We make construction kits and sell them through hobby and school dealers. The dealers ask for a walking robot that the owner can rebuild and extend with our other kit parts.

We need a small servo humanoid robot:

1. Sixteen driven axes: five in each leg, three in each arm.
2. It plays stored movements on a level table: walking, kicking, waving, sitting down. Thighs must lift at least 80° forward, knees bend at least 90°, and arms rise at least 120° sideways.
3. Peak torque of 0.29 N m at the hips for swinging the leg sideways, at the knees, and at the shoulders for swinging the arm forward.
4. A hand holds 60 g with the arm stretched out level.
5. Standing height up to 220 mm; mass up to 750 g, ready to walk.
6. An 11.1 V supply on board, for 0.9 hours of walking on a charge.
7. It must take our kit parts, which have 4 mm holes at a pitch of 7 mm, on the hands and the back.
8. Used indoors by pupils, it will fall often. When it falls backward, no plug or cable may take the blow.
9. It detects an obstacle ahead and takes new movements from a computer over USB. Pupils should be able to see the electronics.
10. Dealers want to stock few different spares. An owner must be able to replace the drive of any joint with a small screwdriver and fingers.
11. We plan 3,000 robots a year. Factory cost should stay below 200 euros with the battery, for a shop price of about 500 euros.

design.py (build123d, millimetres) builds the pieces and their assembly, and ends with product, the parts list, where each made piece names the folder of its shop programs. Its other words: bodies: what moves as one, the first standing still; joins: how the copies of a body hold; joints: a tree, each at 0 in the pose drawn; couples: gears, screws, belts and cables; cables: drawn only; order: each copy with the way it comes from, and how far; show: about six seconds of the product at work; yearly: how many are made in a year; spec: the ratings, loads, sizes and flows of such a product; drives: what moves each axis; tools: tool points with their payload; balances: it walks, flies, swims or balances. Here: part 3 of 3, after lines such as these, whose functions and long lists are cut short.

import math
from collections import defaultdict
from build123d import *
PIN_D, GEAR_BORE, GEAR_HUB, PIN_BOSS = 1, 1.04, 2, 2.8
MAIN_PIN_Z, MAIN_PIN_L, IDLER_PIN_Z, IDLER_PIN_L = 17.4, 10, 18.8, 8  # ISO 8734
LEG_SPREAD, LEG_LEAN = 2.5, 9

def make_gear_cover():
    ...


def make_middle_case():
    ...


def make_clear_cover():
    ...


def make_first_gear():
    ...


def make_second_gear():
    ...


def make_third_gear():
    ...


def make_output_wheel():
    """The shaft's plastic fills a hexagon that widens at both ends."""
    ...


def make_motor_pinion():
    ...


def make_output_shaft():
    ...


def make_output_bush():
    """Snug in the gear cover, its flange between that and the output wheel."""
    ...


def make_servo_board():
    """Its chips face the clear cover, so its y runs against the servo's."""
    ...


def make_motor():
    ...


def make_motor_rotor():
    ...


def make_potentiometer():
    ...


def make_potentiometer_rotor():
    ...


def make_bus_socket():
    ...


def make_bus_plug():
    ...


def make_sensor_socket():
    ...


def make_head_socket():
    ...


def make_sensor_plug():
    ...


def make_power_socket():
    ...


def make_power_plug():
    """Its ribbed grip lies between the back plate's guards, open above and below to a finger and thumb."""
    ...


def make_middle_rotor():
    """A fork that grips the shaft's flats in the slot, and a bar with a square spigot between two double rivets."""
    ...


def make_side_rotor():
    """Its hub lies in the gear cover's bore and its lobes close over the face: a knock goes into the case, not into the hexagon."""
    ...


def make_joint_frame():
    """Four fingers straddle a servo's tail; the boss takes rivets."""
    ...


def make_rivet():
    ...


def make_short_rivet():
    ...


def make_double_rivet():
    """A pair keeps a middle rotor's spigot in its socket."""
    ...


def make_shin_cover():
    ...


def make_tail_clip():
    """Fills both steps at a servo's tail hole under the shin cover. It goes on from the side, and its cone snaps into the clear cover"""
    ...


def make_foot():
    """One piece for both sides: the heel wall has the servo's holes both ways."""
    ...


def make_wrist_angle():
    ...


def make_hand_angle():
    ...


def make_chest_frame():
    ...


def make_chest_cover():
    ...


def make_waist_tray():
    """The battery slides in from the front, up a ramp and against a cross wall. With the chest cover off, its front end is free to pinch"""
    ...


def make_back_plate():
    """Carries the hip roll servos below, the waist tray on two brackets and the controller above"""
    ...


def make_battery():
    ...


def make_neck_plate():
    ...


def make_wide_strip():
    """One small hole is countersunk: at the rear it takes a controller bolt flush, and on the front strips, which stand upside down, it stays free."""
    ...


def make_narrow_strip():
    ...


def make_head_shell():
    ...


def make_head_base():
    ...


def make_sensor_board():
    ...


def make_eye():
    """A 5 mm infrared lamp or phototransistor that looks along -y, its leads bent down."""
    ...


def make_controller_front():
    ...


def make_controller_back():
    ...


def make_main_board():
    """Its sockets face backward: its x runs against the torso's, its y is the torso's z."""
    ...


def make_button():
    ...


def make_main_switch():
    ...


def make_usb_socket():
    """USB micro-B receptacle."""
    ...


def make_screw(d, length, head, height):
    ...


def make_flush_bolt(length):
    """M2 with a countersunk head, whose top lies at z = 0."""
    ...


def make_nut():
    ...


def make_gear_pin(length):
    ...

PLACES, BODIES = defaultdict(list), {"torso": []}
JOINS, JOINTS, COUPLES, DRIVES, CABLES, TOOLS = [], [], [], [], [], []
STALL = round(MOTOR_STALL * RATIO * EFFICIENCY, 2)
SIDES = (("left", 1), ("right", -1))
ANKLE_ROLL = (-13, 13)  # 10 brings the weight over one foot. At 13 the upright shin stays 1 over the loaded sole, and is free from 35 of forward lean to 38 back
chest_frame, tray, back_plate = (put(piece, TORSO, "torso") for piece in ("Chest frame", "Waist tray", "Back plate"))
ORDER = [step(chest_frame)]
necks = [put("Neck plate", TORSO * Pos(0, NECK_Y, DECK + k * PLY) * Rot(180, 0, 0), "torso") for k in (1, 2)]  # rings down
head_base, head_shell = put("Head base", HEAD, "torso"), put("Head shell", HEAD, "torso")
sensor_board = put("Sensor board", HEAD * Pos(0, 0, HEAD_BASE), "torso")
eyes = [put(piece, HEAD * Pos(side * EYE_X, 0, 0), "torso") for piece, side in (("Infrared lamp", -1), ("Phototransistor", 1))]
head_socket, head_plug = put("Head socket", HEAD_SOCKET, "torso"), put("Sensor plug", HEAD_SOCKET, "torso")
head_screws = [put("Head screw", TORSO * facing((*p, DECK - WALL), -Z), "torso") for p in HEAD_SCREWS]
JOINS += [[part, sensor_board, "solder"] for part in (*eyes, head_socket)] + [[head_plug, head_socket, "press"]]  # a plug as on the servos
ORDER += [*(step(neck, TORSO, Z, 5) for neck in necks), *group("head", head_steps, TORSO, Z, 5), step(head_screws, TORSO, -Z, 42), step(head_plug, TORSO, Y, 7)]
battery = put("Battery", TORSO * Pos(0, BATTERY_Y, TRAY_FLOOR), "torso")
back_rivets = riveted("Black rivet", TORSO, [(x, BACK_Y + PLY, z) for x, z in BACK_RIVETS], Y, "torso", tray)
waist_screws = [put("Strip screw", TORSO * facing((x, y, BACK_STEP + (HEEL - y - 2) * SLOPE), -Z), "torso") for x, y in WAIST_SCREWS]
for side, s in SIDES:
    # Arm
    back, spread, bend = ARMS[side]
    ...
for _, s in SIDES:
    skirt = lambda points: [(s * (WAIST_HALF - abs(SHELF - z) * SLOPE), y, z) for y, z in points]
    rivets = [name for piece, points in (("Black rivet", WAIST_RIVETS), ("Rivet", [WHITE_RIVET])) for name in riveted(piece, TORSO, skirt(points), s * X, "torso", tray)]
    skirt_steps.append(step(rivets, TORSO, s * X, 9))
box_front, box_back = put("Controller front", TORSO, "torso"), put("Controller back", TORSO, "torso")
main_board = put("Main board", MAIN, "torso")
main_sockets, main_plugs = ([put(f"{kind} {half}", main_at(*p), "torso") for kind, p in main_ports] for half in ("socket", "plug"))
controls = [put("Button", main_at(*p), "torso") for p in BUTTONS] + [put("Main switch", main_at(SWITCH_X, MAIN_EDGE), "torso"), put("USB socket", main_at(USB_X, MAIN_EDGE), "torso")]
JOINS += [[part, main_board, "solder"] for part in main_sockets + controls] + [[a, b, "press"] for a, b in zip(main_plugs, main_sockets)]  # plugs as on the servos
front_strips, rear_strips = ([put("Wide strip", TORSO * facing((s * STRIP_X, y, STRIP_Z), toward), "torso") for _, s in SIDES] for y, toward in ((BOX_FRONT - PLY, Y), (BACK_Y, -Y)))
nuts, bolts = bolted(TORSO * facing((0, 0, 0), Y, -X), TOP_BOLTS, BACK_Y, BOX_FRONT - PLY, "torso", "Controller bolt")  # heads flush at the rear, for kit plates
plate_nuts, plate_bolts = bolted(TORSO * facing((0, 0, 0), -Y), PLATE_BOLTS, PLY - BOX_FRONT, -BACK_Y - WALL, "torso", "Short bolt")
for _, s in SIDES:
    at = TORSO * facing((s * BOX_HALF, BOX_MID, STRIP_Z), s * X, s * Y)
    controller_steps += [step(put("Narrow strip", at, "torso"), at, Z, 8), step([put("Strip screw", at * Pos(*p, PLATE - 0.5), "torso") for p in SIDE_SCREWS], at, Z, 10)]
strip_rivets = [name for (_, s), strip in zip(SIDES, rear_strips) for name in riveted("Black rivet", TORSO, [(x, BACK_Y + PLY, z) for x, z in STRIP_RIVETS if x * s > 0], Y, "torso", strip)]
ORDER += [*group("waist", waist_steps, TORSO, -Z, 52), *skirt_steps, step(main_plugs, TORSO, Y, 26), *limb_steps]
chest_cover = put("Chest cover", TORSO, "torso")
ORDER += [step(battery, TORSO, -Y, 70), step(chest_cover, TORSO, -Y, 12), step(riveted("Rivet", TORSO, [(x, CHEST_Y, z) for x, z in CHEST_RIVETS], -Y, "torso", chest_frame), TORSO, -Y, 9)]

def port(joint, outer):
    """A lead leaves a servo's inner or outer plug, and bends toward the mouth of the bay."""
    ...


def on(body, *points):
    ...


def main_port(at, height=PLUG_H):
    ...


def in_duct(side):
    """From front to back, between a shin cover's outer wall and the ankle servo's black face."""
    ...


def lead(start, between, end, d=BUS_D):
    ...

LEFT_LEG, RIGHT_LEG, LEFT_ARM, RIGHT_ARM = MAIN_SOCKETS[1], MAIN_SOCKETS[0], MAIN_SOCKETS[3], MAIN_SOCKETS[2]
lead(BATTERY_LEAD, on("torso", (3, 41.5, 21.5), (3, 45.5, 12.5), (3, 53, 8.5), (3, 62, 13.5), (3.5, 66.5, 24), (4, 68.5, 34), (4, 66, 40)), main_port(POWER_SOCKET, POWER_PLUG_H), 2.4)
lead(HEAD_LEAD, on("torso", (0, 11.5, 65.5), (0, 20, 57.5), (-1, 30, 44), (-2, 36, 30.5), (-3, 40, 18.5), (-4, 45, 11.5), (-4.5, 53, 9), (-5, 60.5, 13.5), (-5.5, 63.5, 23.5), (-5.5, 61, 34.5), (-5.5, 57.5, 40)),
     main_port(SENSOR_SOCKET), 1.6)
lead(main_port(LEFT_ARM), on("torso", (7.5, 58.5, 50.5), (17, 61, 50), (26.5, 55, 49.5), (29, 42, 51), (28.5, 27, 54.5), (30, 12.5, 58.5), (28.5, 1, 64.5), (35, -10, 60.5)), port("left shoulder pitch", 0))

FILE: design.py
lead(port("left shoulder pitch", 1), on("torso", (35, -14.5, 56.5), (43.5, -10.5, 62.5), (46.5, 3, 60.5), (42.5, 16.5, 56), (39, 31, 50), (39, 36.5, 35), (43, 25.5, 26.5))  # the raised arm takes up this loop
     + on("left upper arm", (-24.5, 10, -16), (-20, 0, -14), (-10.5, -3.5, -15.5)), port("left shoulder roll", 0))
lead(port("left shoulder roll", 1), on("left upper arm", (-13, -4, -19), (-18.5, -5.5, -25.5), (-18, -12, -33), (-7.5, -18, -32.5), (6, -17, -30.5), (14.5, -15.5, -36.5))
     + on("left forearm", (15, -16.5, -11), (5, -11.5, -17.5)), port("left elbow", 1))
lead(main_port(RIGHT_ARM), on("torso", (-8, 58.5, 50), (-17, 61.5, 49), (-27.5, 55.5, 46.5), (-34, 42, 43), (-37, 26, 38), (-39, 10, 31.5), (-34.5, -3, 26.5), (-35.5, -11.5, 32.5)), port("right shoulder pitch", 0))
lead(port("right shoulder pitch", 1), on("torso", (-36, -14.5, 31.5), (-44.5, -9.5, 28.5), (-50, 0, 31), (-50, 11.5, 36.5), (-49, 14.5, 48), (-49, 7, 56), (-54.5, -3, 56))
     + on("right upper arm", (4.5, -9, 12.5), (-7.5, -8.5, 10), (-14.5, -4.5, 2), (-16.5, -2.5, -9.5), (-10, -3.5, -15.5)), port("right shoulder roll", 0))
lead(port("right shoulder roll", 1), on("right upper arm", (-12.5, -4, -19.5), (-17, -2, -29), (-11.5, 9.5, -36.5), (-3, 14.5, -38.5), (7.5, 13, -39), (14.5, 3, -39), (11, -7.5, -39.5))
     + on("right forearm", (2.5, -13.5, -6.5), (-8.5, -12.5, -6), (-17.5, -6.5, -7), (-19, 5.5, -11.5), (-12.5, 13, -16), (-4.5, 12, -17.5)), port("right elbow", 1))
lead(main_port(LEFT_LEG), on("torso", (2.5, 59.5, 46.5), (-1, 65, 41.5), (-2.5, 65.5, 31), (-1.5, 61.5, 18), (-1, 54, 10), (-0.5, 46, 3.5), (0.5, 39, -4), (5, 35, -11), (12, 35, -15.5)), port("left hip roll", 0))
lead(port("left hip roll", 1), on("torso", (8.5, 34, -19), (1, 28.5, -27.5), (-0.5, 16, -34), (1.5, 3, -24.5), (2, -1.5, -13.5))
     + on("left thigh", (-17, -14, -6), (-6.5, -23, -9), (4, -11.5, -15.5)), port("left hip pitch", 0))
lead(port("left hip pitch", 1), on("left thigh", (4, -14, -18.5), (0, -21.5, -22), (-13.5, -17, -24), (-17, -9.5, -30), (-14, -10, -39))
     + on("left shin", (-6, -16, 8.5), (0, -22, 2), (3.5, -17.5, -6.5)), port("left knee", 0))
lead(port("left knee", 1), on("left shin", (4, -23.5, -10), (2.5, -27, -14), (0.5, -28.5, -25.5), (5.5, -29.5, -31), (14, -26, -31.5), *in_duct(1), (14.5, 0, -31.5), (9.5, 8, -28))
     + on("left foot", (8.5, 18.5, 13.5), (11.5, 17.5, 2), (13.5, 15.5, -5.5), (17.5, 20.5, -12.5), (18.5, 31, -13)), port("left ankle roll", 1))
lead(port("left ankle roll", 0), on("left foot", (15, 34, -11), (12.5, 26.5, -13), (13, 20.5, -7), (10.5, 21, 5.5), (4.5, 23, 15))
     + on("left shin", (-1.5, 12, -17.5), (-2, 5.5, -19), (0.5, -1, -25), (0.5, -7, -29.5)), port("left ankle pitch", 1)[:1])
lead(main_port(RIGHT_LEG), on("torso", (-6.5, 58, 47), (-12, 61.5, 46), (-19.5, 63, 41), (-26, 61.5, 29), (-31, 57, 13), (-38.5, 49, -1.5), (-41, 40.5, -9.5), (-31.5, 35, -15.5)), port("right hip roll", 0))
lead(port("right hip roll", 1), on("torso", (-35, 34, -18.5), (-41.5, 30.5, -27), (-39.5, 27.5, -40.5), (-27.5, 25, -44.5), (-20.5, 21.5, -34), (-21.5, 19.5, -20.5))
     + on("right thigh", (-3.5, 9.5, -16)), port("right hip pitch", 0))
lead(port("right hip pitch", 1), on("right thigh", (-4, 14, -19.5), (1, 19.5, -26.5), (13, 13.5, -31.5), (16.5, 4, -36), (14, -7, -37), (5, -13, -36), (-6, -13, -36), (-14.5, -7, -37), (-15.5, 4, -38.5))
     + on("right shin", (-12.5, 13, 2), (-6.5, 12.5, -9.5), (-4.5, 2, -19)), port("right knee", 0))
lead(port("right knee", 1), on("right shin", (-4.5, 0, -22.5), (-7.5, 9.5, -23.5), (-8.5, 16.5, -14))
     + on("right foot", (-11, 31.5, 39), (-14, 40, 33), (-13.5, 37, 20.5), (-16.5, 35.5, 8)), port("right ankle roll", 0))
lead(port("right ankle roll", 1), on("right foot", (-17.5, 35.5, 12), (-12, 31, 18), (-1.5, 28.5, 18.5))
     + on("right shin", (1, 10, -19.5), (-6.5, 5, -21.5), (-13, 0.5, -30), *in_duct(-1)[::-1], (-13, -26.5, -31.5), (-6, -30, -36), (-4.5, -27.5, -43), (-3.5, -22.5, -45)), port("right ankle pitch", 1))


def copies(piece, shape):
    return [at * shape for at in PLACES[piece]]


if __name__ == "__main__":
    assembly = Compound(children=[
        *copies("Gear cover", make_gear_cover()),  # Gear cover
        *copies("Middle case", make_middle_case()),  # Middle case
        *copies("Clear cover", make_clear_cover()),  # Clear cover
        *copies("First gear", make_first_gear()),  # First gear
        *copies("Second gear", make_second_gear()),  # Second gear
        *copies("Third gear", make_third_gear()),  # Third gear
        *copies("Output wheel", make_output_wheel()),  # Output wheel
        *copies("Motor pinion", make_motor_pinion()),  # Motor pinion
        *copies("Output shaft", make_output_shaft()),  # Output shaft
        *copies("Output bush", make_output_bush()),  # Output bush
        *copies("Servo board", make_servo_board()),  # Servo board
        *copies("Motor", make_motor()),  # Motor
        *copies("Motor rotor", make_motor_rotor()),  # Motor rotor
        *copies("Potentiometer", make_potentiometer()),  # Potentiometer
        *copies("Potentiometer rotor", make_potentiometer_rotor()),  # Potentiometer rotor
        *copies("Bus socket", make_bus_socket()),  # Bus socket
        *copies("Bus plug", make_bus_plug()),  # Bus plug
        *copies("Main pin", make_gear_pin(MAIN_PIN_L)),  # Main pin
        *copies("Idler pin", make_gear_pin(IDLER_PIN_L)),  # Idler pin
        *copies("Case screw", make_screw(1.7, 12, 3.2, 1.4)),  # Case screw
        *copies("Middle rotor", make_middle_rotor()),  # Middle rotor
        *copies("Side rotor", make_side_rotor()),  # Side rotor
        *copies("Rotor screw", make_screw(2, 10, 3.8, 1.7)),  # Rotor screw
        *copies("Joint frame", make_joint_frame()),  # Joint frame
        *copies("Rivet", make_rivet()),  # Rivet
        *copies("Black rivet", make_rivet()),  # Black rivet
        *copies("Short rivet", make_short_rivet()),  # Short rivet
        *copies("Grey short rivet", make_short_rivet()),  # Grey short rivet
        *copies("Double rivet", make_double_rivet()),  # Double rivet
        *copies("Black double rivet", make_double_rivet()),  # Black double rivet
        *copies("Shin cover", make_shin_cover()),  # Shin cover
        *copies("Tail clip", make_tail_clip()),  # Tail clip
        *copies("Foot", make_foot()),  # Foot
        *copies("Wrist angle", make_wrist_angle()),  # Wrist angle
        *copies("Hand angle", make_hand_angle()),  # Hand angle
        *copies("Chest frame", make_chest_frame()),  # Chest frame
        *copies("Chest cover", make_chest_cover()),  # Chest cover
        *copies("Waist tray", make_waist_tray()),  # Waist tray
        *copies("Back plate", make_back_plate()),  # Back plate
        *copies("Battery", make_battery()),  # Battery
        *copies("Neck plate", make_neck_plate()),  # Neck plate
        *copies("Head shell", make_head_shell()),  # Head shell
        *copies("Head base", make_head_base()),  # Head base
        *copies("Sensor board", make_sensor_board()),  # Sensor board
        *copies("Infrared lamp", make_eye()),  # Infrared lamp
        *copies("Phototransistor", make_eye()),  # Phototransistor
        *copies("Sensor socket", make_sensor_socket()),  # Sensor socket
        *copies("Head socket", make_head_socket()),  # Head socket
        *copies("Sensor plug", make_sensor_plug()),  # Sensor plug
        *copies("Head screw", make_screw(2, 16, 3.8, 1.7)),  # Head screw
        *copies("Controller front", make_controller_front()),  # Controller front
        *copies("Controller back", make_controller_back()),  # Controller back
        *copies("Main board", make_main_board()),  # Main board
        *copies("Power socket", make_power_socket()),  # Power socket
        *copies("Power plug", make_power_plug()),  # Power plug
        *copies("Button", make_button()),  # Button
        *copies("Main switch", make_main_switch()),  # Main switch
        *copies("USB socket", make_usb_socket()),  # USB socket

        *copies("Wide strip", make_wide_strip()),  # Wide strip
        *copies("Narrow strip", make_narrow_strip()),  # Narrow strip
        *copies("Strip screw", make_screw(2, 6.5, 3.8, 1.7)),  # Strip screw
        *copies("Controller bolt", make_flush_bolt(22)),  # Controller bolt
        *copies("Short bolt", make_screw(2, 25, 4, 1.6)),  # Short bolt
        *copies("Bolt", make_screw(2, 28, 4, 1.6)),  # Bolt
        *copies("Long bolt", make_screw(2, 35, 4, 1.6)),  # Long bolt
        *copies("Nut", make_nut()),  # Nut
    ])

MATT, GLOSS, DARK, GREY, WHITE, YELLOW = "#1b1b1d plastic", "#0b0b0c plastic", "#3a3b3e plastic", "#d3d6d8 plastic", "#f0f0ee plastic", "#e0b020 plastic"
MOTOR = "brushed DC motor M20, 10 x 8 x 15, 11.1 V 1 W, 15000 rpm, 1.9 mN m and 0.35 A at stall, knurled 1 mm shaft"
SWAY, LEANING_SWAY, TRUNK_LEAN = 10, 7, 20
GEAR_STEEL = "alloy steel 42CrMo4"
SENSOR = "rotary potentiometer 5 kOhm, 333 degrees, floating rotor for a 3.5 mm D shaft"


def made(folder, material, finish):
    return {"folder": folder, "material": material, "finish": finish}


def dowel(length):
    return {"bought": f"hardened and ground dowel pin ISO 8734, {PIN_D} x {length}", "material": "steel", "finish": "steel"}


def long_screw(length, head="pan head", neck=0):
    """M2 with the head of ISO 7045, or of ISO 7046 if countersunk, longer than that standard's list; a patch keeps its nut from shaking loose."""
    thread = {"male": True, "d": 2, "pitch": 0.4, "from": [0, 0, -neck], "to": [0, 0, -length]}
    return {"bought": f"long cross-recess {head} screw, 2 x {length}, metric thread, with nylon locking patch", "material": "steel", "finish": "zinc steel", "threads": [thread]}


def leg(side, hip=0, knee=0, spread=0, lean=0):
    """Joint angles of a leg whose sole stays level as far as the ankle rolls, from the upright one, under a trunk that leans to its side."""
    return {f"{side} hip pitch": hip - LEG_LEAN, f"{side} knee": knee, f"{side} ankle pitch": hip - knee - LEG_LEAN,
            f"{side} hip roll": spread + lean - LEG_SPREAD, f"{side} ankle roll": min(spread, ANKLE_ROLL[1] - 1) - LEG_SPREAD}


def weight_on(side, sway=SWAY, lean=0, hip=0, knee=0, apart=2 * LEG_SPREAD):
    """The body sways over one foot; the other leg is free to bend."""
    free = "left" if side == "right" else "right"
    return {**leg(side, spread=-sway, lean=lean), **leg(free, hip, knee, sway + apart, -lean)}


def stand_on(side, hip, knee):
    """With the trunk leaning over it and that arm out, the hip that carries stays under its rated torque."""
    return weight_on(side, LEANING_SWAY, TRUNK_LEAN, hip, knee, LEG_SPREAD)


def arms(swing=(0, 0), spread=(0, 0), elbow=(0, 0)):
    return {f"{side} {joint}": angles[k] for k, (side, _) in enumerate(SIDES) for joint, angles in (("shoulder pitch", swing), ("shoulder roll", spread), ("elbow", elbow))}


product = {
    "name": "Sixteen-axis kit humanoid",
    "yearly": 3000,
    "pieces": {
        "Gear cover": made("gear_cover", "PA6-GF30", MATT),
        "Middle case": made("middle_case", "PA6-GF30", MATT),
        "Clear cover": made("clear_cover", "PC", "clear"),  # bolts through its posts take 0.04 N m: their locking patches hold them
        "First gear": made("first_gear", GEAR_STEEL, "steel"),
        "Second gear": made("second_gear", GEAR_STEEL, "steel"),
        "Third gear": made("third_gear", GEAR_STEEL, "steel"),
        "Output wheel": made("output_wheel", GEAR_STEEL, "steel"),
        "Motor pinion": made("motor_pinion", "brass C360", "brass"),
        "Output shaft": made("output_shaft", "PA6-GF30", MATT),
        "Output bush": made("output_bush", "acetal (POM)", GLOSS),
        "Servo board": made("servo_board", "FR4", "white"),
        "Motor": {"bought": MOTOR, "material": "steel", "finish": "zinc steel", "grams": 3.5},
        "Motor rotor": {"bought": MOTOR, "material": "steel", "finish": "steel", "grams": 1.5},
        "Potentiometer": {"bought": SENSOR, "finish": MATT, "grams": 0.3},
        "Potentiometer rotor": {"bought": SENSOR, "finish": WHITE, "grams": 0.1},
        "Bus socket": {"bought": "wire-to-board socket, 4 poles, 1.5 pitch, 3 A a pole", "material": "PA6", "finish": WHITE, "grams": 0.15},
        "Bus plug": {"bought": "crimp plug, 4 poles, 1.5 pitch, 3 A a pole", "material": "PA6", "finish": WHITE, "grams": 0.15},
        "Main pin": dowel(MAIN_PIN_L),
        "Idler pin": dowel(IDLER_PIN_L),
        "Case screw": {"bought": "TAPPING 1.7x12"},
        "Middle rotor": made("middle_rotor", "PA6-GF30", MATT),
        "Side rotor": made("side_rotor", "PA6-GF30", MATT),
        "Rotor screw": {"bought": "TAPPING 2x10"},
        "Joint frame": made("joint_frame", "PA6-GF30", MATT),
        "Rivet": made("rivet", "acetal (POM)", WHITE),
        "Black rivet": made("rivet", "acetal (POM)", DARK),
        "Short rivet": made("short_rivet", "acetal (POM)", WHITE),
        "Grey short rivet": made("short_rivet", "acetal (POM)", DARK),
        "Double rivet": made("double_rivet", "acetal (POM)", WHITE),
        "Black double rivet": made("double_rivet", "acetal (POM)", DARK),
        "Shin cover": made("shin_cover", "ABS", GLOSS),
        "Tail clip": made("tail_clip", "acetal (POM)", MATT),
        "Foot": made("foot", "ABS", MATT),
        "Wrist angle": made("wrist_angle", "ABS", GREY),
        "Hand angle": made("hand_angle", "ABS", GREY),
        "Chest frame": made("chest_frame", "ABS", GLOSS),
        "Chest cover": made("chest_cover", "ABS", GLOSS),
        "Waist tray": made("waist_tray", "ABS", GLOSS),
        "Back plate": made("back_plate", "ABS", GLOSS),
        "Battery": {"bought": "lithium-polymer battery 11.1 V 1000 mAh 10 C with protection and balancing board and thermistor", "finish": DARK, "grams": 75},
        "Neck plate": made("neck_plate", "ABS", "#a9adb1 plastic"),
        "Head shell": made("head_shell", "ABS", MATT),
        "Head base": made("head_base", "ABS", MATT),
        "Sensor board": made("sensor_board", "FR4", "black"),
        "Infrared lamp": {"bought": "infrared LED 5 mm 940 nm, 1.3 V 0.03 W, formed leads", "finish": "#8d9096 plastic", "grams": 0.3},
        "Phototransistor": {"bought": "phototransistor 5 mm 940 nm with daylight filter, formed leads", "finish": "#5a3238 plastic", "grams": 0.3},
        "Sensor socket": {"bought": "wire-to-board socket, 3 poles, 1.5 pitch, 3 A a pole", "material": "PA6", "finish": WHITE, "grams": 0.12},
        "Head socket": {"bought": "side-entry wire-to-board socket, 3 poles, 1.5 pitch", "material": "PA6", "finish": MATT, "grams": 0.12},
        "Sensor plug": {"bought": "crimp plug, 3 poles, 1.5 pitch, 3 A a pole", "material": "PA6", "finish": MATT, "grams": 0.12},
        "Head screw": {"bought": "TAPPING 2x16"},
        "Controller front": made("controller_front", "PC", "clear"),
        "Controller back": made("controller_back", "PC", "clear"),
        "Main board": made("main_board", "FR4", "black"),
        "Power socket": {"bought": "XT30 board connector, upright, male, 2 poles, 15 A", "material": "PA6", "finish": YELLOW, "grams": 1},
        "Power plug": {"bought": "XT30 cable connector, female, 2 poles, 15 A", "material": "PA6", "finish": YELLOW, "grams": 1},
        "Button": {"bought": "tactile push button 6 x 6 x 7.3, 50 mA", "finish": MATT, "grams": 0.25},
        "Main switch": {"bought": "miniature slide switch, one changeover, 0.3 A", "finish": MATT, "grams": 0.1},
        "USB socket": {"bought": "USB micro-B receptacle", "material": "steel", "finish": "nickel", "grams": 0.3},
        "Wide strip": made("wide_strip", "ABS", MATT),
        "Narrow strip": made("narrow_strip", "ABS", MATT),
        "Strip screw": {"bought": "TAPPING 2x6.5"},
        "Controller bolt": long_screw(22, "countersunk", 1.2),
        "Short bolt": long_screw(25),
        "Bolt": long_screw(28),
        "Long bolt": long_screw(35),
        "Nut": {"bought": "ISO4032 M2"},
    },
    "bodies": BODIES,
    "joins": JOINS,
    "joints": JOINTS,
    "couples": COUPLES,
    "drives": DRIVES,
    "tools": TOOLS,
    "balances": True,
    "cables": CABLES,
    "order": ORDER,
    "show": [
        {"move": {**weight_on("right"), **arms(spread=(0, 70), elbow=(0, -70))}, "seconds": 0.6},
        {"move": {**stand_on("right", 40, 50), "left shoulder pitch": -25}, "seconds": 0.55},
        {"move": {**weight_on("right"), "left shoulder pitch": 0}, "seconds": 0.55},
        {"move": {**weight_on("left"), **arms(spread=(75, 0), elbow=(-66, 0))}, "seconds": 0.8},
        {"move": {**stand_on("left", 30, 60), "right shoulder pitch": -15}, "seconds": 0.55},
        {"move": {**stand_on("left", 55, 15), "left shoulder pitch": 20}, "seconds": 0.35},
        {"move": {**stand_on("left", 30, 45), "left shoulder pitch": 0, "right shoulder pitch": 55}, "seconds": 0.45},
        {"move": weight_on("left"), "seconds": 0.55},
        {"move": {**leg("left", LEG_LEAN, 0, LEG_SPREAD), **leg("right", LEG_LEAN, 0, LEG_SPREAD), **arms(swing=(0, 120), spread=(10, 10), elbow=(0, -20))}, "seconds": 0.7},
        {"move": {"right shoulder roll": 45, "right elbow": -50}, "seconds": 0.3},
        {"move": {"right shoulder roll": 10, "right elbow": -20}, "seconds": 0.3},
        {"move": arms(), "seconds": 0.7},
    ],
    "spec": {"size": [None, None, 190], "grams": 620, "volts": 11.1, "run_hours": 0.9,
             "loads": [{"joint": f"left {joint}", "newton_metres": STALL} for joint in ("hip roll", "knee", "shoulder pitch")]},
}
